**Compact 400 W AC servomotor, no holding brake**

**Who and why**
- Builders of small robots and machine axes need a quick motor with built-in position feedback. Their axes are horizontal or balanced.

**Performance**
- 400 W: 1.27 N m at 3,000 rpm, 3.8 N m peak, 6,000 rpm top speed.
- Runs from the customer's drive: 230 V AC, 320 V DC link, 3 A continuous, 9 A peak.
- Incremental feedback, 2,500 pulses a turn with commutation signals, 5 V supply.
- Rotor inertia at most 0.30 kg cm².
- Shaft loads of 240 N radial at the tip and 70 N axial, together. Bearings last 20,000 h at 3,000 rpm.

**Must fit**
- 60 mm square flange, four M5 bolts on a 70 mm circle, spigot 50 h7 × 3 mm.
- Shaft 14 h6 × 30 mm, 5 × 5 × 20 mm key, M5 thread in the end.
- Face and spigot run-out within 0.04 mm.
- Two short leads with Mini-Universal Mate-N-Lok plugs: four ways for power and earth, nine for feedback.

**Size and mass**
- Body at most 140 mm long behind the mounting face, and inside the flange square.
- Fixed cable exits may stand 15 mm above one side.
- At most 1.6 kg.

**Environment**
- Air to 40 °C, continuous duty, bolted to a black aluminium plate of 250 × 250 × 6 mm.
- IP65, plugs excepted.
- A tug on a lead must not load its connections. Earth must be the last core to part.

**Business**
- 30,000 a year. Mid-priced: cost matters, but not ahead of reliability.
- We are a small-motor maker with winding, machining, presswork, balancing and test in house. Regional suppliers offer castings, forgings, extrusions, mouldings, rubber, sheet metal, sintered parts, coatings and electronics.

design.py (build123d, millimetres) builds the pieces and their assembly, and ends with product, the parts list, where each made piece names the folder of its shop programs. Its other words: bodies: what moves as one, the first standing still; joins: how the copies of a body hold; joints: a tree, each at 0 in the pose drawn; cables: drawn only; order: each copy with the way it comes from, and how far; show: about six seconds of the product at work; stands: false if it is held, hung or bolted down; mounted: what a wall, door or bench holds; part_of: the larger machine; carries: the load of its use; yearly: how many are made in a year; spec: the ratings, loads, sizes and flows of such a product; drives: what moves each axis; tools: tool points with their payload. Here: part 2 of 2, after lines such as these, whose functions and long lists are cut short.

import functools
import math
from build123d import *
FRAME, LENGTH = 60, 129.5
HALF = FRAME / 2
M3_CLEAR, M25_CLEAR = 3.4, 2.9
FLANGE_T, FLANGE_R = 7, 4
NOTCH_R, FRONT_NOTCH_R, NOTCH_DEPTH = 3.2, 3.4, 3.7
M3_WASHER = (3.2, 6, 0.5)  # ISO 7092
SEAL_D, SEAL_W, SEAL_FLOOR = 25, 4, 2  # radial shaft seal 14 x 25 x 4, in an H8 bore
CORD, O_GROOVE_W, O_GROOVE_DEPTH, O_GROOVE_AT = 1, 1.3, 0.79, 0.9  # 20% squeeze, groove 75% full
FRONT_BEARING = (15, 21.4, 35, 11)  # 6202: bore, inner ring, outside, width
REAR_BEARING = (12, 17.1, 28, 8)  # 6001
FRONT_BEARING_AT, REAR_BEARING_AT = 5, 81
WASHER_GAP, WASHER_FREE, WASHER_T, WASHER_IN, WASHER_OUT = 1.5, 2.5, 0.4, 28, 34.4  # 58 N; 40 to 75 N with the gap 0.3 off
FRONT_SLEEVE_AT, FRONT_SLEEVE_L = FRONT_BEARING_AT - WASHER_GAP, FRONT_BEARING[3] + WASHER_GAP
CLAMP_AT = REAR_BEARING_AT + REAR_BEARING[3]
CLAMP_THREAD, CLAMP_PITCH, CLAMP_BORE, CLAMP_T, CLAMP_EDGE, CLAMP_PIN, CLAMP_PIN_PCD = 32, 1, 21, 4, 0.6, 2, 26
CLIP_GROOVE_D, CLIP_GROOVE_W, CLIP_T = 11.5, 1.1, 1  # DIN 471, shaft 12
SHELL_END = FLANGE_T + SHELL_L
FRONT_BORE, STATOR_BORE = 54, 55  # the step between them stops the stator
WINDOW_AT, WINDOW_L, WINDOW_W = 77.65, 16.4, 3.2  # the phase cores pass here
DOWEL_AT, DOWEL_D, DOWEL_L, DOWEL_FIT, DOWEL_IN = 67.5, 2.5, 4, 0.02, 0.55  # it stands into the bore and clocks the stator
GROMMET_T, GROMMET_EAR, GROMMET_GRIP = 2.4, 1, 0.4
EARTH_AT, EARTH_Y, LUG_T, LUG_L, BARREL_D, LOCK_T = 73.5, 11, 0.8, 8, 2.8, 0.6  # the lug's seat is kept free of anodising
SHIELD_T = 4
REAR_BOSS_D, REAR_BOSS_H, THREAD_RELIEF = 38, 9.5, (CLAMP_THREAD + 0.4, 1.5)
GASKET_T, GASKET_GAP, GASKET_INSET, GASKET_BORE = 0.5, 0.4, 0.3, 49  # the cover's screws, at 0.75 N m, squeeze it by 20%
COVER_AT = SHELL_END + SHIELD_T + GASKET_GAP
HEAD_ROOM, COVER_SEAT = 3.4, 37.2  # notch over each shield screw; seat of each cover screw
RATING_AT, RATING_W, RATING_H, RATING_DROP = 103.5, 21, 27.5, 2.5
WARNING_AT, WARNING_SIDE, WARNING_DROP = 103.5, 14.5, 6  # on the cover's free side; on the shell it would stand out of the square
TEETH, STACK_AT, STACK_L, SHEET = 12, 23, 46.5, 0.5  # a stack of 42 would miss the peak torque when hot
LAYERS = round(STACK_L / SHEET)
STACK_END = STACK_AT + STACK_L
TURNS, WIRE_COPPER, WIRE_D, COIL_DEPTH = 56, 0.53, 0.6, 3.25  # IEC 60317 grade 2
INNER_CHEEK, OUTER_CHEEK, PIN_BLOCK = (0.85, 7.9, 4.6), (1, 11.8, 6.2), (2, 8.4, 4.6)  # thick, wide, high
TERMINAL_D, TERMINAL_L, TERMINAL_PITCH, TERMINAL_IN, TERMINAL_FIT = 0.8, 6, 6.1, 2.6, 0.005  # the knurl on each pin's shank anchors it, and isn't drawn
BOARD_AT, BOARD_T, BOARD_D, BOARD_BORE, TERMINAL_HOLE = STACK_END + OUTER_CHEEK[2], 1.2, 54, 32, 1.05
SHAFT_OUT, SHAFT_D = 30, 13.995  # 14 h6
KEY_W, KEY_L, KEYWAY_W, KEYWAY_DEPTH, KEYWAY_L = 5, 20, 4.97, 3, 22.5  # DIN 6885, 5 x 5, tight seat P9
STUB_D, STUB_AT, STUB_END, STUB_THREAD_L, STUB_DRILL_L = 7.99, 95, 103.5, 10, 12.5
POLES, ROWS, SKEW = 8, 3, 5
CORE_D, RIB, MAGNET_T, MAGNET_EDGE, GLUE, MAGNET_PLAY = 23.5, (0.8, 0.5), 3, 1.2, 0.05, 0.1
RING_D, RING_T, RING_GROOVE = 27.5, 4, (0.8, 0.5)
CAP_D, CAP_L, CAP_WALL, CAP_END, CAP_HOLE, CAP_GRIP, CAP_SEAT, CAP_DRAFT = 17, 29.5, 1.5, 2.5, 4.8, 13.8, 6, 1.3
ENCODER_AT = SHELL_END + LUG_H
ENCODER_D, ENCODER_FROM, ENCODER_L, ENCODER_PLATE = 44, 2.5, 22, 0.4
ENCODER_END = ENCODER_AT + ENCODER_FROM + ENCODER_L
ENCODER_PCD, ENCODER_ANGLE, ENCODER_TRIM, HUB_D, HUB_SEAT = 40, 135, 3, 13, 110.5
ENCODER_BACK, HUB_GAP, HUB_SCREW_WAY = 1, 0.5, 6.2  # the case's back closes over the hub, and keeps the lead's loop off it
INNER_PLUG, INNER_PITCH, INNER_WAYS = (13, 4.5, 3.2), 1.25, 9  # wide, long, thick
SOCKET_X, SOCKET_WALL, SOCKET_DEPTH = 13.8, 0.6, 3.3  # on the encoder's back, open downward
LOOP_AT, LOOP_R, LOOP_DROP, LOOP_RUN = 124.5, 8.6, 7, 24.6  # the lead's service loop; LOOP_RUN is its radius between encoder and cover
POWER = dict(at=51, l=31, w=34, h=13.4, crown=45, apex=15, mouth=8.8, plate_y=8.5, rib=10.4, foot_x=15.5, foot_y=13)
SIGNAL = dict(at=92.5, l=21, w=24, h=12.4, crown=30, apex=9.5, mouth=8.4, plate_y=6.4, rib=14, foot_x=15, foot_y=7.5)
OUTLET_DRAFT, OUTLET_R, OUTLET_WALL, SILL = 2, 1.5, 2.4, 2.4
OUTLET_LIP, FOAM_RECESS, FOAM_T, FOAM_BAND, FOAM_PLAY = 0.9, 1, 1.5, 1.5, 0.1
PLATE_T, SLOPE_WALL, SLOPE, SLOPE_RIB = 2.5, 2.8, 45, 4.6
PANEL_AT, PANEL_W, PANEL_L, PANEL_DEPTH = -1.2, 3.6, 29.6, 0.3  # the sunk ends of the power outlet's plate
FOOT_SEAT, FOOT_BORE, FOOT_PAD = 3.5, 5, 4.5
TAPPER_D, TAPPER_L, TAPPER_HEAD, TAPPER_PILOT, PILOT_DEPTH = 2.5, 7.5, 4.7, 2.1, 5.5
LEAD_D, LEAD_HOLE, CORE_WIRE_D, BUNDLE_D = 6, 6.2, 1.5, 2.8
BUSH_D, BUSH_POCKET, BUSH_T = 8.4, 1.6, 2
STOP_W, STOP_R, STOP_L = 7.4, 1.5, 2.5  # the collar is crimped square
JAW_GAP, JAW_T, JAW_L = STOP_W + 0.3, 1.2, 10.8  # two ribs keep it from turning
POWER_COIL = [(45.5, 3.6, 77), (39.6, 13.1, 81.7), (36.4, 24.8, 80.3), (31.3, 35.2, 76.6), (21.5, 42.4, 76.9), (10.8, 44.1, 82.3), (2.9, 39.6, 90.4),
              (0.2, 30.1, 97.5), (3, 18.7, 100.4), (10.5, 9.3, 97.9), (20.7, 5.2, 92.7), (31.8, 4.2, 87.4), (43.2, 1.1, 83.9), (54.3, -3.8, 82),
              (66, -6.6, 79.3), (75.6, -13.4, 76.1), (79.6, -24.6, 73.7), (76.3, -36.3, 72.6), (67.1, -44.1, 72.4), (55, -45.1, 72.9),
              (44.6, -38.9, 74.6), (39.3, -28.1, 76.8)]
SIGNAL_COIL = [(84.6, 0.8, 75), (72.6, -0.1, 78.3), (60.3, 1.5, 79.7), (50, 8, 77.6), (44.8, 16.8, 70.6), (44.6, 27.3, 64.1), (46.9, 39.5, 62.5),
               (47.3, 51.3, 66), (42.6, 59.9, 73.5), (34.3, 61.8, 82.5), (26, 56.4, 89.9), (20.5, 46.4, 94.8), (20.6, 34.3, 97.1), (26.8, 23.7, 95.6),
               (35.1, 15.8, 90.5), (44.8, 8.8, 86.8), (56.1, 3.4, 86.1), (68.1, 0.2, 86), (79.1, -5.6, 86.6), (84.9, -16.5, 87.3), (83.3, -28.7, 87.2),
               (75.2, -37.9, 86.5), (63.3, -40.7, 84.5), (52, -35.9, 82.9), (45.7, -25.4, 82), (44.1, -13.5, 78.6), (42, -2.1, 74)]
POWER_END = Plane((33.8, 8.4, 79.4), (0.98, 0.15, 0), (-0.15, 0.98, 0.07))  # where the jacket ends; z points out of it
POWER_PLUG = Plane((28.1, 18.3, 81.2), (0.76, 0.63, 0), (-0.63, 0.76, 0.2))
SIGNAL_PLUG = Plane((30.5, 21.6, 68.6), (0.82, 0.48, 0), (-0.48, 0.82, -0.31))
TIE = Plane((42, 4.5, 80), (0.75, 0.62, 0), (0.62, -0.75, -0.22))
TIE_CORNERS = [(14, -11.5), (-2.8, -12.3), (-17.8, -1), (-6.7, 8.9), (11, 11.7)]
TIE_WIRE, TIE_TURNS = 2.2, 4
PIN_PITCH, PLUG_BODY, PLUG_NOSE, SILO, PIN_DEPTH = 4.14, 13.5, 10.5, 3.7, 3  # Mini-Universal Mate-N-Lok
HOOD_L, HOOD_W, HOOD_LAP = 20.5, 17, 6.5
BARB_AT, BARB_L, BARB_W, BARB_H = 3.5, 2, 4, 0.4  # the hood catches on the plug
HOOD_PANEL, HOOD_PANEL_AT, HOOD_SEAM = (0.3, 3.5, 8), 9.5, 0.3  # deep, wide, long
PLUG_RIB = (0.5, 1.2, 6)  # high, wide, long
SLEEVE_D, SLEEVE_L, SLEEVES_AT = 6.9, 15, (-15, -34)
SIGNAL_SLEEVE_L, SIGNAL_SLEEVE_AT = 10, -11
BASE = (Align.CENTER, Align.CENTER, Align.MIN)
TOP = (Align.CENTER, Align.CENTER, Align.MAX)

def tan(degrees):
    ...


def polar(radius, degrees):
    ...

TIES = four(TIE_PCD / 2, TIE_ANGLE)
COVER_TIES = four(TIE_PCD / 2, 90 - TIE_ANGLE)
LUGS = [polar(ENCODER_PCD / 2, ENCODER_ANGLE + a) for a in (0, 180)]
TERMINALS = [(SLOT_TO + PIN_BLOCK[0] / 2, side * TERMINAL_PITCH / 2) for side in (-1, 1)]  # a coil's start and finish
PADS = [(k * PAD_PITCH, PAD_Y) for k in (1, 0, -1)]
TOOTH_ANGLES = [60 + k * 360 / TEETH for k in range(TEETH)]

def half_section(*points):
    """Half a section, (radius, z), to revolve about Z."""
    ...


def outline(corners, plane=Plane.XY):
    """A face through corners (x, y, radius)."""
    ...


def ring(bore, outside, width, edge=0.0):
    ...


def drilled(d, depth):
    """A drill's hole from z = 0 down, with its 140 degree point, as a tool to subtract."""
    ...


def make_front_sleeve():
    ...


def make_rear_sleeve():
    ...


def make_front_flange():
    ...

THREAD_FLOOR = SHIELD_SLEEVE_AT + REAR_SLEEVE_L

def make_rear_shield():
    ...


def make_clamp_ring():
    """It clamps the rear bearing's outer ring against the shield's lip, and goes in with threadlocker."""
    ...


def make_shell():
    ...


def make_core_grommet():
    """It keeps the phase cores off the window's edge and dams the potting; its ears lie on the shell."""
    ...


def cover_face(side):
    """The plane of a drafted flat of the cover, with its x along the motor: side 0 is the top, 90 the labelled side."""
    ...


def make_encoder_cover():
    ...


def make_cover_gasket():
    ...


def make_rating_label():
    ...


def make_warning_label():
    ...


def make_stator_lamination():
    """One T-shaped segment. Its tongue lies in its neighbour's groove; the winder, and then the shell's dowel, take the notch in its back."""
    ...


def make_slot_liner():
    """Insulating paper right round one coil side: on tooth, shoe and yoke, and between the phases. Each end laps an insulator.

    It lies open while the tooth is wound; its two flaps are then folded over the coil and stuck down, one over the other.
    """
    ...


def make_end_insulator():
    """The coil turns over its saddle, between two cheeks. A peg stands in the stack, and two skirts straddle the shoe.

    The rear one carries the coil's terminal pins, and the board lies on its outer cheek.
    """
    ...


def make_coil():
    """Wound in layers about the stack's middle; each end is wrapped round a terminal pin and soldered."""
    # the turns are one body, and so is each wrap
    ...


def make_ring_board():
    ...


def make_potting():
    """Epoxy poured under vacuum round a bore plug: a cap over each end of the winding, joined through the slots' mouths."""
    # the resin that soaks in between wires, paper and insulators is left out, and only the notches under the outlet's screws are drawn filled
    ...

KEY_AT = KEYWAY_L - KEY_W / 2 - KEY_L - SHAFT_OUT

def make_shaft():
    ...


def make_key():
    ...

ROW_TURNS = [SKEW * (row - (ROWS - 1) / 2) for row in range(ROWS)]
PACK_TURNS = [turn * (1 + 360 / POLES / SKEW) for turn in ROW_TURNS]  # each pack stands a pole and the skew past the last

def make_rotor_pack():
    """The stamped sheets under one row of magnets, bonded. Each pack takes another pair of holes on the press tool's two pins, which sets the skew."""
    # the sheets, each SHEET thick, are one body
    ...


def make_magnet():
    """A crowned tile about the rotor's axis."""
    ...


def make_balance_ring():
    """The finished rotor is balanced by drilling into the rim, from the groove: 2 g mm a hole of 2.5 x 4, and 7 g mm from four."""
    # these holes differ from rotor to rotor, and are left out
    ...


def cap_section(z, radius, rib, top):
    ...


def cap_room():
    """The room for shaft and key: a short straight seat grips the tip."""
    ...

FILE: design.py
def make_shaft_cap():
    """For transport: it is pulled off before the motor is mounted."""
    grow, top = CAP_L * tan(CAP_DRAFT), SHAFT_D / 2 - KEYWAY_DEPTH + KEY_W + CAP_WALL
    with BuildPart() as cap:
        loft([cap_section(0, CAP_D / 2, KEY_W + 2 * CAP_WALL, top), cap_section(CAP_L, CAP_D / 2 + grow, KEY_W + 2 * CAP_WALL + 2 * grow, top + grow)])
        fillet(cap.edges().group_by(Axis.Z)[0], 0.8)
        add(cap_room(), mode=Mode.SUBTRACT)
        Cone(CAP_HOLE / 2, CAP_HOLE / 2 - 0.1, CAP_END, align=BASE, mode=Mode.SUBTRACT)
    return cap.part


# ================================================================ cable outlets; x runs from the front edge along the motor, z is up
def mouth(size):
    """The plate's outer face, at the cable; z points out along the cable."""
    c, s = polar(1, SLOPE)
    return Plane((size["mouth"] - SILL - PLATE_T / c, 0, size["mouth"]), (c, 0, s), (-s, 0, c))


def dome(size, wall=0.0):
    """The shape that an outlet and its plate fill together, or the same less a wall."""
    with BuildPart() as body:
        with BuildSketch():
            with Locations((size["l"] / 2, 0)):
                RectangleRounded(size["l"] - 2 * wall, size["w"] - 2 * wall, OUTLET_R)
        extrude(amount=size["h"] + 1, taper=OUTLET_DRAFT)
        with Locations(Pos(size["apex"], 0, size["h"] - size["crown"]) * Rot(90, 0, 0) * Rot(0, 0, -90)):
            Sphere(size["crown"] - wall, mode=Mode.INTERSECT)
        fillet(body.faces().filter_by(GeomType.SPHERE).edges(), 0.8)
    return body.part


def feet(size):
    return [(size["foot_x"], side * size["foot_y"]) for side in (-1, 1)]


def plate_screws(size):
    return [(0, side * size["plate_y"]) for side in (-1, 1)]


def foot_bosses(size, grow):
    """The pads on which the foot's screws clamp; they run out into the rim."""
    width = FOOT_PAD + 2 * grow
    with BuildSketch() as bosses:
        with Locations(*[(x, y + math.copysign(4, y)) for x, y in feet(size)]):
            SlotOverall(width + 8, width, rotation=90)
    return bosses.sketch


def seal_line(size, inset):
    """What lies `inset` inside the rim and the pads: the screws stay outside the seal."""
    edge = 2 * (OUTLET_LIP + inset)
    with BuildSketch() as line:
        with Locations((size["l"] / 2, 0)):
            Rectangle(size["l"] - edge, size["w"] - edge)
        add(foot_bosses(size, inset), mode=Mode.SUBTRACT)
        fillet(line.vertices().filter_by(lambda v: abs(abs(v.Y) - size["foot_y"]) > 0.01), 0.6)
    return line.sketch


def outlet_room(size):
    """The hollow under an outlet, between the bosses of its screws and the jaws for the stop collar, and the recess for its gasket."""
    with BuildPart() as room:
        add(dome(size, OUTLET_WALL))
        split(bisect_by=mouth(size).offset(-PLATE_T - SLOPE_WALL), keep=Keep.BOTTOM)
        extrude(seal_line(size, OUTLET_WALL - OUTLET_LIP), size["h"], taper=0.6, mode=Mode.INTERSECT)
        with BuildSketch():
            for x, y in plate_screws(size):
                with Locations((size["rib"] / 2, y)):
                    RectangleRounded(size["rib"], SLOPE_RIB, 1)
            with Locations(*[(JAW_L / 2, side * (JAW_GAP + JAW_T) / 2) for side in (-1, 1)]):
                RectangleRounded(JAW_L, JAW_T, 0.4)
        extrude(amount=size["h"], taper=-0.6, mode=Mode.SUBTRACT)
        extrude(seal_line(size, 0), FOAM_RECESS)
    return room.part


def outlet_moulding(size):
    with BuildPart() as body:
        add(dome(size))
        split(bisect_by=mouth(size).offset(-PLATE_T), keep=Keep.BOTTOM)
        add(outlet_room(size), mode=Mode.SUBTRACT)
        with Locations(*feet(size)):
            Cone(M25_CLEAR / 2, M25_CLEAR / 2 + 0.05, FOOT_SEAT, align=BASE, mode=Mode.SUBTRACT)
        with Locations(*[(x, y, FOOT_SEAT) for x, y in feet(size)]):
            Cone(FOOT_BORE / 2, FOOT_BORE / 2 + 0.1, size["h"] - FOOT_SEAT, align=BASE, mode=Mode.SUBTRACT)
    return body.part


def outlet(size):
    with BuildPart() as body:
        add(outlet_moulding(size))
        with Locations(mouth(size).offset(-PLATE_T)):
            Cylinder(BUSH_D / 2, BUSH_POCKET, align=TOP, mode=Mode.SUBTRACT)
            add(drilled(LEAD_HOLE, SLOPE_WALL + 0.2), mode=Mode.SUBTRACT)
            with Locations(*plate_screws(size)):
                add(drilled(TAPPER_PILOT, PILOT_DEPTH), mode=Mode.SUBTRACT)
    return body.part


def outlet_plate(size):
    """Built with its seat on z = 0 and the cable along z."""
    seat = mouth(size).offset(-PLATE_T).location.inverse()
    with BuildPart() as plate:
        with Locations(seat):
            add(dome(size))
        Box(FRAME, FRAME, PLATE_T, align=BASE, mode=Mode.INTERSECT)
        Cone(LEAD_HOLE / 2, LEAD_HOLE / 2 + 0.1, PLATE_T, align=BASE, mode=Mode.SUBTRACT)
        with Locations(*[(x, y, PLATE_T) for x, y in plate_screws(size)]):
            CounterSinkHole(2.7 / 2, TAPPER_HEAD / 2, PLATE_T, 90)
    return plate.part


def outlet_gasket(size):
    """Closed-cell EPDM; the outlet comes down on its rim and pads, and squeezes it by a third."""
    with BuildPart() as gasket:
        with BuildSketch():
            add(seal_line(size, FOAM_PLAY))
            add(seal_line(size, FOAM_PLAY + FOAM_BAND), mode=Mode.SUBTRACT)
        extrude(amount=FOAM_T)
    return gasket.part


def make_power_outlet():
    return outlet(POWER)


def make_encoder_outlet():
    return outlet(SIGNAL)


def make_power_outlet_plate():
    with BuildPart() as plate:
        add(outlet_plate(POWER))
        with BuildSketch(Plane.XY.offset(PLATE_T)):
            with Locations((PANEL_AT, 0)):
                SlotOverall(PANEL_L, PANEL_W, rotation=90)
            Rectangle(FRAME, 2 * POWER["plate_y"], mode=Mode.SUBTRACT)
            with Locations(*plate_screws(POWER)):
                Circle(TAPPER_HEAD / 2 + 0.5, mode=Mode.SUBTRACT)
        extrude(amount=-PANEL_DEPTH, mode=Mode.SUBTRACT)
    return plate.part


def make_encoder_outlet_plate():
    return outlet_plate(SIGNAL)


def make_power_outlet_gasket():
    return outlet_gasket(POWER)


def make_encoder_outlet_gasket():
    return outlet_gasket(SIGNAL)


def make_cable_bush():
    """The plate squeezes it, so that it seals on the jacket."""
    with BuildPart() as bush:
        Cylinder(BUSH_D / 2 - 0.1, BUSH_T, align=BASE)
        Cylinder(LEAD_D / 2, BUSH_T, align=BASE, mode=Mode.SUBTRACT)
    return bush.part


# ================================================================ bought parts
def ball_track(bearing, play=0.0):
    """What the balls sweep."""
    bore, _, outside, width = bearing
    with BuildPart() as track:
        with Locations((0, 0, width / 2)):
            Torus((bore + outside) / 4, 0.15 * (outside - bore) + play)
    return track.part


def make_inner_ring(bearing):
    with BuildPart() as inner:
        add(ring(bearing[0], bearing[1], bearing[3]))
        add(ball_track(bearing, 0.03), mode=Mode.SUBTRACT)
    return inner.part


def make_outer_ring(bearing):
    # one body with its balls, cage and seals
    with BuildPart() as outer:
        add(ring(bearing[1] + 0.2, bearing[2], bearing[3], 0.3))
        add(ball_track(bearing))
    return outer.part


def make_o_ring(bore):
    with BuildPart() as o_ring:
        Torus((bore + CORD) / 2, CORD / 2)
    return o_ring.part


def make_oil_seal():
    """z = 0 is its back, with the dust lip. The open side, with the sprung lip, faces out of the motor, toward oil and water."""
    # one body with its case and garter spring
    lip, case = SHAFT_D / 2 - 0.2, SEAL_D / 2 + 0.05
    with BuildPart() as seal:
        revolve(half_section((lip + 0.1, 0.1), (lip + 1, 0), (case - 0.3, 0), (case, 0.5), (case, SEAL_W - 0.3), (case - 0.3, SEAL_W), (case - 1.2, SEAL_W), (case - 1.2, 1.2),
                             (lip + 1.8, 1.2), (lip + 1.8, 3.4), (lip + 0.7, 3.4), (lip, 2.7), (lip + 0.7, 1.2), (lip + 0.7, 0.7), (lip + 0.1, 0.3)), Axis.Z)
    return seal.part


def make_pin(d, length):
    with BuildPart() as pin:
        Cylinder(d / 2, length, align=BASE)
        chamfer(pin.edges().filter_by(GeomType.CIRCLE), 0.2)
    return pin.part


def make_wave_washer():
    """Three waves, at its free height."""
    rise = (WASHER_FREE - WASHER_T) / 2
    rims = [Edge.make_spline([Vector(*polar(d / 2, a), rise * math.cos(math.radians(3 * a)) - WASHER_T / 2) for a in range(0, 360, 15)], periodic=True)
            for d in (WASHER_IN, WASHER_OUT)]
    with BuildPart() as washer:
        add(Solid.extrude(Face.make_surface_from_curves(*rims), (0, 0, WASHER_T)))
    return washer.part


def make_circlip():
    with BuildPart() as clip:
        with BuildSketch():
            with Locations((0, -0.35)):
                Circle(CLIP_GROOVE_D / 2 + 1.35)
            with Locations((-1.9, 7.1), (1.9, 7.1)):
                Circle(1.5)
                Circle(0.85, mode=Mode.SUBTRACT)
            Circle(CLIP_GROOVE_D / 2, mode=Mode.SUBTRACT)
            Rectangle(1, 10, align=(Align.CENTER, Align.MIN), mode=Mode.SUBTRACT)
        extrude(amount=CLIP_T)
    return clip.part


def make_cap_screw(d, length):
    """ISO 4762."""
    head, key = {2.5: (4.5, 2), 3: (5.5, 2.5)}[d]
    with BuildPart() as screw:
        revolve(half_section((0, -length), (0.38 * d, -length), (d / 2, 0.12 * d - length), (d / 2, 0), (head / 2, 0), (head / 2, 0.9 * d), (head / 2 - 0.1 * d, d), (0, d)), Axis.Z)
        with BuildSketch(Plane.XY.offset(d)):
            RegularPolygon(key / 2, 6, major_radius=False)
        extrude(amount=-0.55 * d, mode=Mode.SUBTRACT)
    return screw.part


def make_plate_screw():
    """Countersunk, with a cross recess; z = 0 is the top of its head."""
    r, head = TAPPER_D / 2, TAPPER_HEAD / 2
    with BuildPart() as screw:
        revolve(half_section((0, -TAPPER_L), (r - 0.3, -TAPPER_L), (r, 0.5 - TAPPER_L), (r, r - head), (head, 0), (0, 0)), Axis.Z)
        with BuildSketch():
            for turn in (0, 90):
                Rectangle(2.6, 0.6, rotation=turn)
        extrude(amount=-0.9, mode=Mode.SUBTRACT)
    return screw.part


def make_earth_lug():
    with BuildPart() as lug:
        with BuildSketch():
            Circle(2.8)
            Rectangle(5, 2.6, align=(Align.MIN, Align.CENTER))
            Circle(1.6, mode=Mode.SUBTRACT)
        extrude(amount=LUG_T)
        with Locations(Pos(LUG_L / 2, 0, BARREL_D / 2) * Rot(0, 90, 0)):
            Cylinder(BARREL_D / 2, LUG_L / 2, align=BASE)
            Cylinder(CORE_WIRE_D / 2, LUG_L / 2, align=BASE, mode=Mode.SUBTRACT)
    return lug.part


def make_lock_washer():
    """DIN 6798 A, as tightened."""
    with BuildPart() as washer:
        add(ring(3.2, 6, LOCK_T))
        with PolarLocations(3, 9):
            Box(1.2, 0.3, LOCK_T, align=BASE, mode=Mode.SUBTRACT)
    return washer.part


def make_stop_collar():
    """Crimped square on the jacket's end. A pull draws it against the outlet's wall, a push against the housing, a twist against the jaws."""
    # the crimp bites 0.3 into the jacket, which is drawn at its full size
    with BuildPart() as collar:
        with BuildSketch():
            RectangleRounded(STOP_W, STOP_W, STOP_R)
            Circle(LEAD_D / 2, mode=Mode.SUBTRACT)
        extrude(amount=STOP_L)
    return collar.part


def inner_plug_section():
    """One corner is cut off, as a key."""
    x, y = INNER_PLUG[0] / 2, INNER_PLUG[2] / 2
    return outline([(-x, -y, 0), (x - 1, -y, 0), (x, 1 - y, 0), (x, y, 0), (-x, y, 0)])


def make_inner_plug():
    """On the encoder lead's inner end; z = 0 is the face at which the wires enter."""
    with BuildPart() as plug:
        extrude(inner_plug_section(), INNER_PLUG[1])
        with GridLocations(INNER_PITCH, 1, INNER_WAYS, 1):
            Box(0.9, 1.4, 1.5, align=BASE, mode=Mode.SUBTRACT)
    return plug.part


def make_encoder_body():
    """Case with spring plate, lamp, sensor, line driver and socket; z = 0 is the plate's seat."""
    with BuildPart() as body:
        with BuildSketch():
            Circle(ENCODER_PCD / 2 + 3.5)
            Rectangle(FRAME, 18, rotation=ENCODER_ANGLE, mode=Mode.INTERSECT)
            for angle in (ENCODER_ANGLE, ENCODER_ANGLE + 180):  # the hub is set near the commutation angle, and the slots trim it
                SlotArc(CenterArc((0, 0), ENCODER_PCD / 2, angle - ENCODER_TRIM, 2 * ENCODER_TRIM, mode=Mode.PRIVATE), 3.2, mode=Mode.SUBTRACT)
        extrude(amount=ENCODER_PLATE)
        with BuildSketch(Plane.XY.offset(ENCODER_PLATE)):
            Rectangle(16, 36, rotation=ENCODER_ANGLE)
        extrude(amount=ENCODER_FROM - ENCODER_PLATE)
        with BuildSketch(Plane.XY.offset(ENCODER_FROM)):
            Circle(ENCODER_D / 2)
            with PolarLocations(ENCODER_PCD / 2 + 1.5, 2, ENCODER_ANGLE):
                Rectangle(10, 13, mode=Mode.SUBTRACT)
        extrude(amount=ENCODER_L)
        wide, _, thick = INNER_PLUG
        with Locations(Pos(SOCKET_X, 0, ENCODER_FROM + ENCODER_L + SOCKET_WALL + thick / 2) * Rot(-90, 0, 0)):
            Box(wide + 2 * SOCKET_WALL, thick + 2 * SOCKET_WALL, SOCKET_DEPTH + SOCKET_WALL, align=BASE)
            add(extrude(inner_plug_section(), SOCKET_DEPTH, mode=Mode.PRIVATE), mode=Mode.SUBTRACT)
        Cylinder(HUB_D / 2 + 0.05, ENCODER_FROM + ENCODER_L - ENCODER_BACK, align=BASE, mode=Mode.SUBTRACT)
        Cylinder(HUB_SCREW_WAY / 2, ENCODER_FROM + ENCODER_L, align=BASE, mode=Mode.SUBTRACT)
    return body.part


def make_encoder_hub():
    """It carries the code disc; z = 0 bears on the shaft's shoulder."""
    bore, way, seat, end = 4, HUB_SCREW_WAY / 2, HUB_SEAT - STUB_AT, ENCODER_END - ENCODER_BACK - HUB_GAP - STUB_AT
    deep = STUB_END - STUB_AT + 0.5
    with BuildPart() as hub:
        revolve(half_section((bore + 0.5, 0), (HUB_D / 2, 0), (HUB_D / 2, end), (way, end), (way, seat), (1.6, seat), (1.6, deep), (bore, deep), (bore, 0.5)), Axis.Z)
    return hub.part


def plug_width(ways):
    return ways * PIN_PITCH + 1.5


def make_plug(ways, hooded=False):
    """A square plug with its crimped contacts and its latch; z = 0 is the face at which the wires enter."""
    w = plug_width(ways)
    with BuildPart() as plug:
        with BuildSketch():
            RectangleRounded(w, w, 0.6)
        extrude(amount=PLUG_BODY)
        with BuildSketch(Plane.XY.offset(PLUG_BODY)):
            with GridLocations(PIN_PITCH, PIN_PITCH, ways, ways):
                RectangleRounded(SILO, SILO, 0.8)
                Circle(1.1, mode=Mode.SUBTRACT)
        extrude(amount=PLUG_NOSE)
        with GridLocations(PIN_PITCH, PIN_PITCH, ways, ways):
            Cylinder(1.4, PIN_DEPTH, align=BASE, mode=Mode.SUBTRACT)
        if hooded:
            with Locations((w / 2, 0, BARB_AT), (-w / 2, 0, BARB_AT)):
                Box(2 * BARB_H, BARB_W, BARB_L, align=BASE, mode=Mode.SUBTRACT)
        else:
            with Locations((w / 2, 0, PLUG_BODY), (-w / 2, 0, PLUG_BODY)):
                Box(2 * PLUG_RIB[0], *PLUG_RIB[1:], align=TOP)
        with BuildSketch(Plane.YZ):  # the latch rocks on its root
            latch = [(0, 10.5), (1.4, 10.5), (1.6, 6.5), (3.2, 6.5), (2.7, 12), (2.4, 21), (1.7, 22), (0.5, 19.8), (1.3, 19.6), (1.3, 12.5), (0, 12.5)]
            Polygon(*[(w / 2 + y, z) for y, z in latch], align=None)
        extrude(amount=2, both=True)
    return plug.part


def make_plug_hood():
    """It snaps over the nine-way plug and clamps the jacket; z = 0 is the cable's entry."""
    plug = plug_width(3)
    with BuildPart() as hood:
        with BuildSketch(Plane.YZ):
            half = [(6, 0), (6, 2), (4.8, 2), (4.8, 4), (6, 4), (HOOD_W / 2, 13), (HOOD_W / 2, HOOD_L)]
            Polygon(*half, *[(-y, z) for y, z in half[::-1]], align=None)
        extrude(amount=HOOD_W / 2 - 0.5, both=True)
        with BuildSketch(Plane.XZ):
            Polygon((-4.5, 0), (4.5, 0), (5, 4), (HOOD_W / 2, 13), (HOOD_W / 2, HOOD_L), (-HOOD_W / 2, HOOD_L), (-HOOD_W / 2, 13), (-5, 4), align=None)
        extrude(amount=HOOD_W, both=True, mode=Mode.INTERSECT)
        with Locations((0, 6.5, 0)):  # the clamp's screw lug
            Box(7, 4, 4, align=BASE)
        Cylinder(LEAD_D / 2, HOOD_L, align=BASE, mode=Mode.SUBTRACT)
        with Locations((0, 0, HOOD_L)):
            Box(plug, plug, HOOD_LAP, align=TOP, mode=Mode.SUBTRACT)
        with BuildSketch(Plane.XZ):
            z = HOOD_L - HOOD_LAP + BARB_AT
            Polygon((plug / 2 - BARB_H, z), (plug / 2, z), (plug / 2, z + BARB_L), align=None)
            mirror(about=Plane.YZ)
        extrude(amount=BARB_W / 2 - 0.1, both=True)
        with Locations(*[(side * (HOOD_W / 2 - 0.5), 0, HOOD_PANEL_AT) for side in (-1, 1)]):
            Box(2 * HOOD_PANEL[0], *HOOD_PANEL[1:], align=BASE, mode=Mode.SUBTRACT)
        with Locations(*[(0, side * HOOD_W / 2, HOOD_L) for side in (-1, 1)]):  # the seam between its halves
            Box(HOOD_SEAM, 2 * HOOD_SEAM, HOOD_L, align=TOP, mode=Mode.SUBTRACT)
    return hood.part


def make_shrink_sleeve(length=SLEEVE_L):
    return ring(LEAD_D, SLEEVE_D, length)


def make_twist_tie():
    with BuildPart() as tie:
        for k in range(TIE_TURNS):
            path = outline([(x, y, 4.4) for x, y in TIE_CORNERS], Plane.XY.offset((k - (TIE_TURNS - 1) / 2) * (TIE_WIRE - 0.2))).outer_wire()
            with BuildSketch(Plane(path @ 0, z_dir=path % 0)):
                Circle(TIE_WIRE / 2)
            sweep(path=path)
    return tie.part


# ================================================================ places
MOTOR = Plane((0, 0, HALF), (0, 1, 0), (1, 0, 0)).location


def at(station, turn=0.0, x=0.0, y=0.0):
    return MOTOR * Rot(0, 0, turn) * Pos(x, y, station)


FLIP = Rot(180, 0, 0)
COVER_TOP = at(COVER_AT) * cover_face(0).location
POWER_SEAT = Pos(POWER["at"], 0, FRAME)
SIGNAL_SEAT = COVER_TOP * Pos(SIGNAL["at"] - COVER_AT, 0)
OUTLETS = [(POWER_SEAT, POWER), (SIGNAL_SEAT, SIGNAL)]
SQUEEZE, FOAM_SQUEEZE = (GASKET_T - GASKET_GAP) / 2, (FOAM_T - FOAM_RECESS) / 2
STOP_AT = -PLATE_T - SLOPE_WALL - STOP_L
EARTH = Pos(EARTH_AT, EARTH_Y, FRAME) * Rot(0, 0, -90)
SOCKET = at(ENCODER_END + SOCKET_WALL + INNER_PLUG[2] / 2, 0, SOCKET_X, SOCKET_DEPTH - INNER_PLUG[1]) * Rot(-90, 0, 0)

if __name__ == "__main__":
    stator_lamination, rotor_pack, magnet = make_stator_lamination(), make_rotor_pack(), make_magnet()
    liner, insulator, coil, balance_ring, bush = make_slot_liner(), make_end_insulator(), make_coil(), make_balance_ring(), make_cable_bush()
    tie_screw, cover_screw, foot_screw, plate_screw = make_cap_screw(3, 10), make_cap_screw(3, 45), make_cap_screw(2.5, 8), make_plate_screw()
    short_screw, stop_collar, terminal, washer = make_cap_screw(3, 5), make_stop_collar(), make_pin(TERMINAL_D, TERMINAL_L), ring(*M3_WASHER)
    middle = STACK_AT + STACK_L / 2
    assembly = Compound(children=[
        at(FLANGE_T) * make_shell(),  # Shell-1
        at(0) * make_front_flange(),  # Front flange-1
        at(FRONT_SLEEVE_AT) * make_front_sleeve(),  # Front bearing sleeve-1
        at(SHELL_END) * make_rear_shield(),  # Rear shield-1
        at(REAR_BEARING_AT) * make_rear_sleeve(),  # Rear bearing sleeve-1
        at(CLAMP_AT) * make_clamp_ring(),  # Clamp ring-1
        at(COVER_AT - GASKET_GAP - SQUEEZE) * make_cover_gasket(),  # Cover gasket-1
        at(COVER_AT) * make_encoder_cover(),  # Encoder cover-1
        *[at(STACK_AT + k * SHEET, a) * stator_lamination for a in TOOTH_ANGLES for k in range(LAYERS)],  # Stator lamination
        *[at(middle, a) * side * liner for a in TOOTH_ANGLES for side in (Pos(), FLIP)],  # Slot liner
        *[place * insulator for a in TOOTH_ANGLES for place in (at(STACK_AT, a) * FLIP, at(STACK_END, a))],  # End insulator
        *[at(STACK_END + PIN_BLOCK[2] - TERMINAL_IN, a, x, y) * terminal for a in TOOTH_ANGLES for x, y in TERMINALS],  # Terminal pin
        *[at(middle, a) * coil for a in TOOTH_ANGLES],  # Coil
        at(BOARD_AT) * make_ring_board(),  # Ring board-1
        Pos(DOWEL_AT, 0, HALF + STATOR_BORE / 2 - DOWEL_IN) * make_pin(DOWEL_D, DOWEL_L),  # Stator dowel-1
        at(0) * make_potting(),  # Potting-1
        at(0) * make_shaft(),  # Shaft-1
        *[at(STACK_AT + row * STACK_L / ROWS, turn) * rotor_pack for row, turn in enumerate(PACK_TURNS)],  # Rotor pack
        *[at(STACK_AT + row * STACK_L / ROWS + MAGNET_PLAY, turn + k * 360 / POLES) * magnet for row, turn in enumerate(ROW_TURNS) for k in range(POLES)],  # Magnet
        *[at(station) * FLIP * balance_ring for station in (STACK_AT, STACK_END + RING_T)],  # Balance ring
        at(KEY_AT, y=SHAFT_D / 2 - KEYWAY_DEPTH) * make_key(),  # Key-1
        at(-SHAFT_OUT - CAP_END) * make_shaft_cap(),  # Shaft cap-1
        at(FRONT_BEARING_AT) * make_inner_ring(FRONT_BEARING),  # Front bearing inner ring-1
        at(FRONT_BEARING_AT) * make_outer_ring(FRONT_BEARING),  # Front bearing outer ring-1
        at(REAR_BEARING_AT) * make_inner_ring(REAR_BEARING),  # Rear bearing inner ring-1
        at(REAR_BEARING_AT) * make_outer_ring(REAR_BEARING),  # Rear bearing outer ring-1
        at(FRONT_BEARING_AT - WASHER_GAP / 2) * make_wave_washer(),  # Wave washer-1
        at(CLAMP_AT) * make_circlip(),  # Circlip-1
        at(SEAL_FLOOR) * FLIP * make_oil_seal(),  # Oil seal-1
        at(FLANGE_T + O_GROOVE_AT + O_GROOVE_W / 2) * make_o_ring(FRONT_BORE - 2 * CORD),  # Front O-ring-1
        at(SHELL_END - O_GROOVE_AT - O_GROOVE_W / 2) * make_o_ring(STATOR_BORE - 2 * CORD),  # Rear O-ring-1
        at(ENCODER_AT) * make_encoder_body(),  # Encoder body-1
        at(STUB_AT) * make_encoder_hub(),  # Encoder hub-1
        SOCKET * make_inner_plug(),  # Encoder inner plug-1
        at(HUB_SEAT) * make_cap_screw(3, 16),  # Hub screw-1
        *[at(ENCODER_AT + ENCODER_PLATE, 0, x, y) * short_screw for x, y in LUGS],  # Encoder screw
        *[at(NOTCH_DEPTH, 0, x, y) * FLIP * washer for x, y in TIES],  # Flange washer
        *[at(NOTCH_DEPTH - M3_WASHER[2], 0, x, y) * FLIP * tie_screw for x, y in TIES],  # Flange screw
        *[at(SHELL_END + SHIELD_T, 0, x, y) * tie_screw for x, y in TIES],  # Shield screw
        *[at(COVER_AT + COVER_SEAT, 0, x, y) * cover_screw for x, y in COVER_TIES],  # Cover screw
        Pos(WINDOW_AT, 0, FRAME) * Rot(0, 0, 90) * make_core_grommet(),  # Core grommet-1
        EARTH * make_earth_lug(),  # Earth lug-1
        EARTH * Pos(0, 0, LUG_T) * make_lock_washer(),  # Earth washer-1
        EARTH * Pos(0, 0, LUG_T + LOCK_T) * short_screw,  # Earth screw-1
        POWER_SEAT * Pos(0, 0, -FOAM_SQUEEZE) * make_power_outlet_gasket(),  # Power outlet gasket-1
        SIGNAL_SEAT * Pos(0, 0, -FOAM_SQUEEZE) * make_encoder_outlet_gasket(),  # Encoder outlet gasket-1
        POWER_SEAT * make_power_outlet(),  # Power outlet-1
        SIGNAL_SEAT * make_encoder_outlet(),  # Encoder outlet-1
        POWER_SEAT * mouth(POWER).offset(-PLATE_T).location * make_power_outlet_plate(),  # Power outlet plate-1
        SIGNAL_SEAT * mouth(SIGNAL).offset(-PLATE_T).location * make_encoder_outlet_plate(),  # Encoder outlet plate-1
        *[seat * mouth(size).offset(-PLATE_T - BUSH_POCKET / 2 - BUSH_T / 2).location * bush for seat, size in OUTLETS],  # Cable bush
        *[seat * mouth(size).offset(STOP_AT).location * stop_collar for seat, size in OUTLETS],  # Stop collar
        *[seat * Pos(x, y, FOOT_SEAT) * foot_screw for seat, size in OUTLETS for x, y in feet(size)],  # Outlet screw
        *[seat * mouth(size).location * Pos(x, y) * plate_screw for seat, size in OUTLETS for x, y in plate_screws(size)],  # Plate screw
        at(COVER_AT) * cover_face(90).location * Pos(RATING_AT - COVER_AT, -RATING_DROP) * make_rating_label(),  # Rating label-1
        at(COVER_AT) * cover_face(-90).location * Pos(WARNING_AT - COVER_AT, WARNING_DROP) * Rot(0, 0, 180) * make_warning_label(),  # Warning label-1
        POWER_PLUG.location * make_plug(2),  # Power plug-1

        SIGNAL_PLUG.location * make_plug_hood(),  # Plug hood-1
        SIGNAL_PLUG.offset(HOOD_L - HOOD_LAP).location * make_plug(3, hooded=True),  # Encoder plug-1
        *[POWER_END.offset(z).location * make_shrink_sleeve() for z in SLEEVES_AT],  # Shrink sleeve
        SIGNAL_PLUG.offset(SIGNAL_SLEEVE_AT).location * make_shrink_sleeve(SIGNAL_SLEEVE_L),  # Encoder sleeve-1
        TIE.location * make_twist_tie(),  # Twist tie-1
    ])


def made(name, material, finish, **more):
    return {name: {"folder": name.lower().replace(" ", "_"), "material": material, "finish": finish, **more}}


def bought(name, what, finish=None, **more):
    return {name: {"bought": what, **({"finish": finish} if finish else {}), **more}}


def thread(d, pitch, z0, z1, male=True):
    return {"male": male, "d": d, "pitch": pitch, "from": [0, 0, z0], "to": [0, 0, z1]}


def copies(name, count):
    return [f"{name}-{k + 1}" for k in range(count)]


ENCODER = "incremental optical encoder, 2500 pulses a turn with commutation, line driver, closed back, rated to 120 C, 5 V 1 W"
PATCH = " with a locking and sealing patch"
PIECES = (
    made("Shell", "aluminium 6063-T6", "#141417 anodised")
    | made("Front flange", "aluminium A380", "aluminium")
    | made("Rear shield", "aluminium A380", "aluminium", threads=[thread(CLAMP_THREAD, CLAMP_PITCH, REAR_BOSS_H, THREAD_FLOOR + THREAD_RELIEF[1], male=False)])
    | made("Encoder cover", "aluminium A380", "aluminium")
    | made("Front bearing sleeve", "steel C45", "steel")
    | made("Rear bearing sleeve", "steel C45", "steel")
    | made("Clamp ring", "free-cutting steel 11SMnPb30", "blackened steel", threads=[thread(CLAMP_THREAD, CLAMP_PITCH, 0, CLAMP_T)])
    | made("Cover gasket", "rubber NBR", "light grey rubber")
    | made("Stator lamination", "electrical steel M400-50A", "steel")
    | made("End insulator", "PBT-GF30 V0", "#e9e4d6 plastic")
    | made("Ring board", "FR4", "green plastic")
    | made("Shaft", "steel C45", "steel")
    | made("Rotor pack", "electrical steel M400-50A", "steel")
    | made("Balance ring", "brass C360", "brass")
    | made("Shaft cap", "LDPE", "#eeeeea plastic")
    | made("Power outlet", "PA6-GF30 V0", "black plastic")
    | made("Encoder outlet", "PA6-GF30 V0", "black plastic")
    | made("Power outlet plate", "PA6-GF30 V0", "black plastic")
    | made("Encoder outlet plate", "PA6-GF30 V0", "black plastic")
    | made("Power outlet gasket", "foam", "black foam")
    | made("Encoder outlet gasket", "foam", "black foam")
    | made("Core grommet", "rubber NBR", "black rubber")
    | made("Cable bush", "rubber NBR", "black rubber")
    | made("Rating label", "PET", "white plastic")
    | made("Warning label", "PET", "#f2dc28 plastic")
    | bought("Coil", f"enamelled copper wire {WIRE_COPPER} mm, grade 2, class 155, {TURNS} turns", "copper", material="copper", grams=13.3)
    | bought("Slot liner", "creased slot liner, aramid insulating paper 0.18 mm", "#e8e0c8 plastic", material="card", grams=0.2)
    | bought("Terminal pin", "coil former pin 0.8 x 6, knurled shank, tinned", "tin", material="phosphor bronze")
    | bought("Stator dowel", "dowel pin DIN 7 2.5m6 x 4", "steel", material="steel")
    | bought("Potting", "epoxy potting resin, mineral filled, class F", "#8c8c88 plastic", material="epoxy", grams=32)
    | bought("Magnet", "sintered NdFeB magnet N45SH, crowned tile 9 x 15.3 x 3", "nickel", material="NdFeB", grams=2.5)
    | bought("Key", "parallel key DIN 6885 B 5x5x20", "steel", material="steel C45")
    | bought("Front bearing inner ring", "BEARING 6202 2RZ C3", grams=13)
    | bought("Front bearing outer ring", "BEARING 6202 2RZ C3", grams=32)
    | bought("Rear bearing inner ring", "BEARING 6001 2RZ C3", grams=6)
    | bought("Rear bearing outer ring", "BEARING 6001 2RZ C3", grams=16)
    | bought("Wave washer", "wave spring washer 28 x 34.4 x 0.4 for a 35 mm bearing, free height 2.5", "blackened steel", material="spring steel", flexible=True)
    | bought("Circlip", "circlip DIN 471 12x1", "blackened steel", material="spring steel", flexible=True)
    | bought("Oil seal", "radial shaft seal 14x25x4 FKM, with stainless garter spring and dust lip", "#a8846c rubber", material="rubber FKM")
    | bought("Front O-ring", "ORING 52x1", "black rubber", material="rubber NBR")
    | bought("Rear O-ring", "ORING 53x1", "black rubber", material="rubber NBR")
    | bought("Encoder body", ENCODER, "#23388c plastic", grams=55)
    | bought("Encoder hub", ENCODER, "steel", grams=15)
    | bought("Encoder inner plug", "wire-to-board plug, 9 ways, 1.25 mm pitch, keyed, with friction lock and crimp contacts", "#f1eee6 plastic", material="PA6", grams=0.3)
    | bought("Hub screw", "ISO4762 M3x16" + PATCH, "blackened steel")
    | bought("Encoder screw", "ISO4762 M3x5" + PATCH, "blackened steel")
    | bought("Flange screw", "ISO4762 M3x10" + PATCH, "blackened steel")
    | bought("Flange washer", "washer ISO 7092 3.2 x 6 x 0.5, sold captive on its screw", "blackened steel", material="steel")
    | bought("Shield screw", "ISO4762 M3x10" + PATCH, "blackened steel")
    | bought("Cover screw", "ISO4762 M3x45" + PATCH, "blackened steel")
    | bought("Earth screw", "ISO4762 M3x5", "zinc steel")
    | bought("Earth washer", "serrated lock washer DIN 6798 A 3.2", "zinc steel", material="spring steel")
    | bought("Stop collar", "strain relief crimp ferrule for a 6 mm lead, tinned brass", "tin", material="brass C260")
    | bought("Outlet screw", "ISO4762 M2.5x8" + PATCH, "blackened steel")
    | bought("Plate screw", "countersunk thread-forming screw for plastics 2.5x7.5, cross recess", "blackened steel", material="steel",
             threads=[thread(TAPPER_D, -1, -1.2, -TAPPER_L)])
    | bought("Earth lug", "crimp ring terminal M3 for 0.5 mm2, tinned", "tin", material="copper")
    | bought("Power plug", "Mini-Universal Mate-N-Lok plug, 4 ways, keyed, with crimp contacts, 600 V 9.5 A", "#f1eee6 plastic", material="PA6", grams=3)
    | bought("Encoder plug", "Mini-Universal Mate-N-Lok plug, 9 ways, keyed, with crimp contacts", "#f1eee6 plastic", material="PA6", grams=5)
    | bought("Plug hood", "strain relief hood for a 9-way Mini-Universal Mate-N-Lok plug", "#26262c plastic", material="PA6", grams=3)
    | bought("Shrink sleeve", "heat-shrink sleeve 9/4.5, 15 long", "#1c1c20 rubber", material="rubber")
    | bought("Encoder sleeve", "heat-shrink sleeve 9/4.5, 10 long", "#1c1c20 rubber", material="rubber")
    | bought("Twist tie", "plastic-coated twist tie wire", "#141416 plastic", material="PVC", grams=1)
)


def cable(d, finish, *stops):
    """Stops are points, or (point, direction); at a bare point the cable runs parallel to the chord of its neighbours."""
    points = [Vector(stop[0] if len(stop) == 2 else stop) for stop in stops]
    ways = [Vector(stop[1]) if len(stop) == 2 else points[k + 1] - points[k - 1] for k, stop in enumerate(stops)]
    return {"d": d, "finish": finish, "through": [["frame", [round(v, 2) for v in p], [round(v, 3) for v in way.normalized()]] for p, way in zip(points, ways)]}


def on(plane, z=0.0, x=0.0, y=0.0, way=1):
    """A stop on a plane's normal."""
    return plane.from_local_coords((x, y, z)), plane.z_dir * way


POWER_MOUTH, SIGNAL_MOUTH = (Plane(seat * mouth(size).location) for seat, size in OUTLETS)
JACKET_IN, DOWN = STOP_AT - 0.3, (0, 0, -1)
CORES = [("red", -1, 1), ("yellow", 1, 1), ("#1a2450", 1, -1), ("green", -1, -1)]  # U, V, W, earth, and where each lies in the jacket
CORE_LAY, CORE_SPLAY, CORE_BEND, EARTH_BOW = 0.85, 0.35, 4.8, 6.3


def core_start(up, side):
    """Where a core leaves the jacket under the outlet; the two lower ones splay."""
    start, way = on(POWER_MOUTH, JACKET_IN, up * CORE_LAY, side * CORE_LAY, -1)
    return start, way + Vector(0, side * CORE_SPLAY * (up < 0), 0)


def phase_core(colour, up, side, pad):
    """It levels out over the shell, arches over the earth core and drops through the grommet to its pad."""
    start, way = core_start(up, side)
    radius = CORE_BEND + (1 - up) * CORE_LAY / 2
    rise, run = polar(radius, SLOPE)
    level, drop = start + Vector(run, run * way.Y, rise - radius), Vector(WINDOW_AT, pad[0], FRAME + GROMMET_EAR)
    heading = Vector(drop.X - level.X, drop.Y - level.Y).normalized()
    return cable(CORE_WIRE_D, f"{colour} plastic", (start, way), (level, heading + Vector(2, 2 * way.Y, 0)), (drop + (Vector(0, 0, 1) - heading) * CORE_BEND, heading),
                 (drop, DOWN), ((WINDOW_AT, pad[0], HALF + pad[1]), DOWN))


def earth_core(colour, up, side):
    """It bows out to the far side before it turns to its lug, so that the phases go taut long before it does."""
    barrel = Plane(EARTH * Pos(LUG_L, 0, BARREL_D / 2) * Rot(0, -90, 0))
    level = barrel.origin.Z
    return cable(CORE_WIRE_D, f"{colour} plastic", core_start(up, side), ((EARTH_AT - CORE_BEND, -EARTH_BOW, level), (1, 0, 0)),
                 ((EARTH_AT, CORE_BEND - EARTH_BOW, level), (0, 1, 0)), on(barrel), on(barrel, 3))


def encoder_cores():
    """Down through the cover, back over the encoder, and in a loop behind it to the inner plug: the cover comes 50 back while it is plugged in."""
    start, way = on(SIGNAL_MOUTH, JACKET_IN, way=-1)
    plug, run, low = Plane(SOCKET), HALF + LOOP_RUN, HALF - LOOP_DROP
    knee = start + way * ((run + LOOP_R * (1 - way.X) - start.Z) / way.Z)
    return cable(BUNDLE_D, "grey plastic", (start, way), (knee, way), ((knee.X - LOOP_R * way.Z, 0, run), (1, 0, 0)), ((LOOP_AT - LOOP_R, 0, run), (1, 0, 0)),
                 ((LOOP_AT, 0, run - LOOP_R), DOWN), ((LOOP_AT - 2, SOCKET_X - 2 * LOOP_R, low), DOWN), ((plug.origin.X + 1, SOCKET_X - LOOP_R, low - LOOP_R), (-0.1, 1, 0)),
                 ((plug.origin.X, SOCKET_X, low), plug.z_dir), on(plug))


# Supply, all from the drive in its cabinet, whose breaker, contactor and safe-torque-off input cut the phases:
# - U, V, W: 230 V AC PWM from a 320 V link, 2.7 A rated, 8.5 A peak when hot; the drive gives 3 A and 9 A. Power plug (9.5 A), three cores
#   of 0.5 mm2 rated for 150 C, ring board, terminal pins, four coils in series a phase, star point on the board.
# - Earth: power plug, green core, earth lug, shell; from there by bare faces and screws to flange, shield and cover.
# - 5 V, 0.2 A: encoder plug, screened nine-core lead (5 V, 0 V, three pairs, screen), inner plug, encoder, and back to the drive's feedback input.
# Both jackets are of cross-linked polyolefin for 125 C.
# Cores are drawn only where they leave a jacket, and the encoder's nine as one bundle
CABLES = [
    cable(LEAD_D, "#1c1c22 rubber", on(POWER_MOUTH, JACKET_IN), on(POWER_MOUTH), *POWER_COIL[:-1], on(POWER_END, -37), on(POWER_END)),
    *[phase_core(*core, pad) for core, pad in zip(CORES, PADS)],
    earth_core(*CORES[-1]),
    *[cable(CORE_WIRE_D, f"{colour} plastic", on(POWER_END, 0, up * CORE_LAY, side * CORE_LAY),
            on(POWER_PLUG, 0, up * PIN_PITCH / 2, side * PIN_PITCH / 2), on(POWER_PLUG, PIN_DEPTH, up * PIN_PITCH / 2, side * PIN_PITCH / 2))
      for colour, up, side in CORES],
    cable(LEAD_D, "#1c1c22 rubber", on(SIGNAL_MOUTH, JACKET_IN), on(SIGNAL_MOUTH), *SIGNAL_COIL, on(SIGNAL_PLUG, SIGNAL_SLEEVE_AT), on(SIGNAL_PLUG),
          on(SIGNAL_PLUG, HOOD_L - HOOD_LAP)),
    encoder_cores(),
]

STACKS = [[f"Stator lamination-{tooth * LAYERS + k + 1}" for k in range(LAYERS)] for tooth in range(TEETH)]
CORE, MAGNETS, COILS = copies("Rotor pack", ROWS), copies("Magnet", ROWS * POLES), copies("Coil", TEETH)
TERMINAL_PINS = copies("Terminal pin", 2 * TEETH)
FROM_FRONT, FROM_REAR, FROM_ABOVE = [-1, 0, 0], [1, 0, 0], [0, 0, 1]


def put(names, way=None, travel=0, **more):
    return {"put": [names] if isinstance(names, str) else names, **({"from": [round(v, 4) for v in way], "travel": travel} if way else {}), **more}


def outward(degrees):
    return [0, *polar(1, degrees)]


def stacked(sheets):
    return [put(sheets[0]), *[put(name, FROM_REAR, 5) for name in sheets[1:]]]


def wound_tooth(k):
    return {"group": f"tooth {k + 1}", "steps": [
        *stacked(STACKS[k]), put(f"End insulator-{2 * k + 1}", FROM_FRONT, 8), put(f"End insulator-{2 * k + 2}", FROM_REAR, 8),
        put(TERMINAL_PINS[2 * k:2 * k + 2], FROM_REAR, 8),
        put(f"Slot liner-{2 * k + 1}", outward(TOOTH_ANGLES[k] + 90), 10), put(f"Slot liner-{2 * k + 2}", outward(TOOTH_ANGLES[k] - 90), 10),
        put(COILS[k], in_place="wound")]}


def gland_steps(kind, k, along):
    return [put(f"Cable bush-{k + 1}", along, 5), put(f"{kind} outlet plate-1", along, 5), put([f"Plate screw-{2 * k + n}" for n in (1, 2)], along, 9)]


COVER_UP = Plane(SIGNAL_SEAT).z_dir

product = {
    "name": "AC servomotor, 60 mm, 400 W",
    "yearly": 30000,
    "pieces": PIECES,
    "bodies": {
        "frame": ["Shell-1"],
        "rotor": ["Shaft-1", *CORE, *MAGNETS, *copies("Balance ring", 2), "Key-1", "Shaft cap-1", "Front bearing inner ring-1",
                  "Rear bearing inner ring-1", "Circlip-1", "Encoder hub-1", "Hub screw-1"],
    },
    "joins": [
        ["Front bearing sleeve-1", "Front flange-1", "overmould"], ["Rear bearing sleeve-1", "Rear shield-1", "overmould"],
        *[[a, b, "glue"] for stack in STACKS for a, b in zip(stack, stack[1:])],  # the sheet's bonding varnish is baked in the stack
        *[[COILS[k // 2], f"{name}-{k + 1}", "tie"] for name in ("Slot liner", "End insulator") for k in range(2 * TEETH)],
        *[[pin, f"End insulator-{k // 2 * 2 + 2}", "press"] for k, pin in enumerate(TERMINAL_PINS)],
        *[[pin, name, "solder"] for k, pin in enumerate(TERMINAL_PINS) for name in (COILS[k // 2], "Ring board-1")],
        ["Stator dowel-1", "Shell-1", "press"], ["Encoder inner plug-1", "Encoder body-1", "press"],
        *[["Potting-1", name, "glue"] for name in ("Shell-1", "Ring board-1", *copies("End insulator", 2 * TEETH), *[stack[0] for stack in STACKS])],
        *[[name, "Shaft-1", "press"] for name in (*CORE, *copies("Balance ring", 2), "Shaft cap-1", "Front bearing inner ring-1", "Rear bearing inner ring-1")],
        *[[name, CORE[k // POLES], "glue"] for k, name in enumerate(MAGNETS)],
        ["Circlip-1", "Shaft-1", "snap"], ["Oil seal-1", "Front flange-1", "press"], ["Core grommet-1", "Shell-1", "press"],
        ["Plug hood-1", "Encoder plug-1", "snap"],
        ["Rating label-1", "Encoder cover-1", "glue"], ["Warning label-1", "Encoder cover-1", "glue"],
        ["Twist tie-1", "Shrink sleeve-1", "tie"],
    ],
    "joints": [{"name": "shaft", "type": "hinge", "on": "frame", "moves": "rotor", "at": [0, 0, HALF], "axis": [1, 0, 0]}],
    # 224 turns a phase, cold: 33.2 V per 1000 rpm, 4.2 ohm between lines, 1.47 N m at 2.7 A and 3.8 N m at 7.3 A
    # the speed is the top speed; the rated torque holds to 3000 rpm
    "drives": [{"joint": "shaft", "by": ["Coil-1", "Magnet-1"], "rated": 1.27, "peak": 3.8, "speed": 6000 * 6, "brake": False}],
    "tools": [{"on": "Shaft-1", "at": [-SHAFT_OUT, 0, HALF], "payload_kg": 24}],
    "cables": CABLES,
    "order": [
        *[wound_tooth(k) for k in range(TEETH)],
        {"group": "winding", "steps": [put("@tooth 1"), *[put(f"@tooth {k + 1}", FROM_REAR, 65) for k in range(1, TEETH)], put("Ring board-1", FROM_REAR, 10)]},
        {"group": "front cap", "steps": [put("Front bearing sleeve-1"), put("Front flange-1", FROM_FRONT, 15), put("Front O-ring-1", FROM_REAR, 12), put("Wave washer-1", FROM_REAR, 15)]},
        {"group": "rear cap", "steps": [put("Rear bearing sleeve-1"), put("Rear shield-1", FROM_FRONT, 15), put("Rear O-ring-1", FROM_FRONT, 6),
                                        put(["Rear bearing inner ring-1", "Rear bearing outer ring-1"], FROM_REAR, 15), put("Clamp ring-1", FROM_REAR, 8)]},
        {"group": "rotor", "steps": [
            put("Shaft-1"), put("Balance ring-1", FROM_REAR, 90), *[put(pack, FROM_REAR, 90) for pack in CORE], put("Balance ring-2", FROM_REAR, 40),
            *[put(name, outward(ROW_TURNS[k // POLES] + k * 360 / POLES), 10) for k, name in enumerate(MAGNETS)],
            put(["Front bearing inner ring-1", "Front bearing outer ring-1"], FROM_FRONT, 50), put("@front cap", FROM_FRONT, 50)]},
        # the encoder's lead is finished and tested on the bench, with its outlet and both its plugs, and is then screwed to the cover
        {"group": "encoder plug", "steps": [put("Encoder plug-1"), put("Plug hood-1", -SIGNAL_PLUG.z_dir, 10)]},
        {"group": "encoder outlet", "steps": [put("Encoder outlet-1"), put("Stop collar-2", -SIGNAL_MOUTH.z_dir, 12), *gland_steps("Encoder", 1, SIGNAL_MOUTH.z_dir)]},
        {"group": "cover", "steps": [put("Encoder cover-1"), put("Encoder outlet gasket-1", COVER_UP, 20), put("@encoder outlet", COVER_UP, 20),
                                     put(["Outlet screw-3", "Outlet screw-4"], COVER_UP, 20)]},
        # the shell goes on at 150 C, with its dowel in a tooth's notch; the power lead is soldered and earthed before the resin is poured
        # two silicone plugs stop the outlet's screw holes, down to the stack, until the resin has cured
        put("Shell-1"), put("Stator dowel-1", FROM_ABOVE, 6), put("@winding", FROM_REAR, 70), put("Core grommet-1", FROM_ABOVE, 6),
        *[put(f"Earth {name}-1", FROM_ABOVE, 10) for name in ("lug", "washer", "screw")], put("Potting-1", in_place="poured"),
        put("@rear cap", FROM_REAR, 30), put(copies("Shield screw", 4), FROM_REAR, 15),
        # The rotor goes in between two centres, with its front bearing and flange on it, so that the magnets never reach the teeth. The rear
        # centre's quill runs through the rear bearing, and a tube round it backs the inner ring while the seat is pressed home.
        put("@rotor", FROM_FRONT, 100), put(copies("Flange washer", 4), FROM_FRONT, 8), put(copies("Flange screw", 4), FROM_FRONT, 15), put("Circlip-1", FROM_REAR, 18),
        put(["Encoder body-1", "Encoder hub-1"], FROM_REAR, 15), put("Hub screw-1", FROM_REAR, 28), put(copies("Encoder screw", 2), FROM_REAR, 35),
        # the inner plug goes in while the cover stands back, and the loop folds behind the encoder as it shuts
        put("Cover gasket-1", FROM_REAR, 38), put("Encoder inner plug-1", DOWN, 6), put("@cover", FROM_REAR, 38), put(copies("Cover screw", 4), FROM_REAR, 52),
        # the power outlet slides down its lead, over the collar
        put("Stop collar-1", POWER_MOUTH.z_dir, 5), put("Power outlet gasket-1", FROM_ABOVE, 20), put("Power outlet-1", FROM_ABOVE, 20),
        put(["Outlet screw-1", "Outlet screw-2"], FROM_ABOVE, 20), *gland_steps("Power", 0, POWER_MOUTH.z_dir),
        # a thin sleeve over the shaft keeps the seal's lip off the keyway's edges
        put("Oil seal-1", FROM_FRONT, 35), put("Key-1", FROM_ABOVE, 10), put("Shaft cap-1", FROM_FRONT, 30),
        put("Rating label-1", [0, -1, 0], 10), put("Warning label-1", [0, 1, 0], 10),
        # sleeves and outer plugs come on their leads, and take their places as the leads are coiled
        put("Encoder sleeve-1", SIGNAL_PLUG.z_dir, 5), put("@encoder plug", SIGNAL_PLUG.z_dir, 10),
        put(copies("Shrink sleeve", 2), POWER_END.z_dir, 5), put("Power plug-1", POWER_PLUG.z_dir, 10),
        put("Twist tie-1", in_place="tied"),
    ],
    "show": [{"move": {"shaft": 90}, "seconds": 0.8}, {"move": {"shaft": -90}, "seconds": 1}, {"move": {"shaft": 1080}, "seconds": 3, "steady": True},
             {"move": {"shaft": 720}, "seconds": 1.2}],
    "part_of": "machine or robot axis, fed by a servo drive in its cabinet",
    "stands": False,
    "mounted": ["Front flange-1"],
    "carries": [{"on": ["Shaft-1"], "newtons": 240}],
    "spec": {
        "grams": 1500, "volts": 230, "watts": 400, "ip": 65,
        "mates": [["Front flange-1", "PCD 70"]],
        "loads": [{"on": "Shaft-1", "newtons": 240, "way": [0, 0, -1], "at": [-SHAFT_OUT, 0, HALF]},
                  {"on": "Shaft-1", "newtons": 70, "way": [1, 0, 0], "at": [-SHAFT_OUT, 0, HALF]}, {"joint": "shaft", "newton_metres": 3.8}],
    },
}
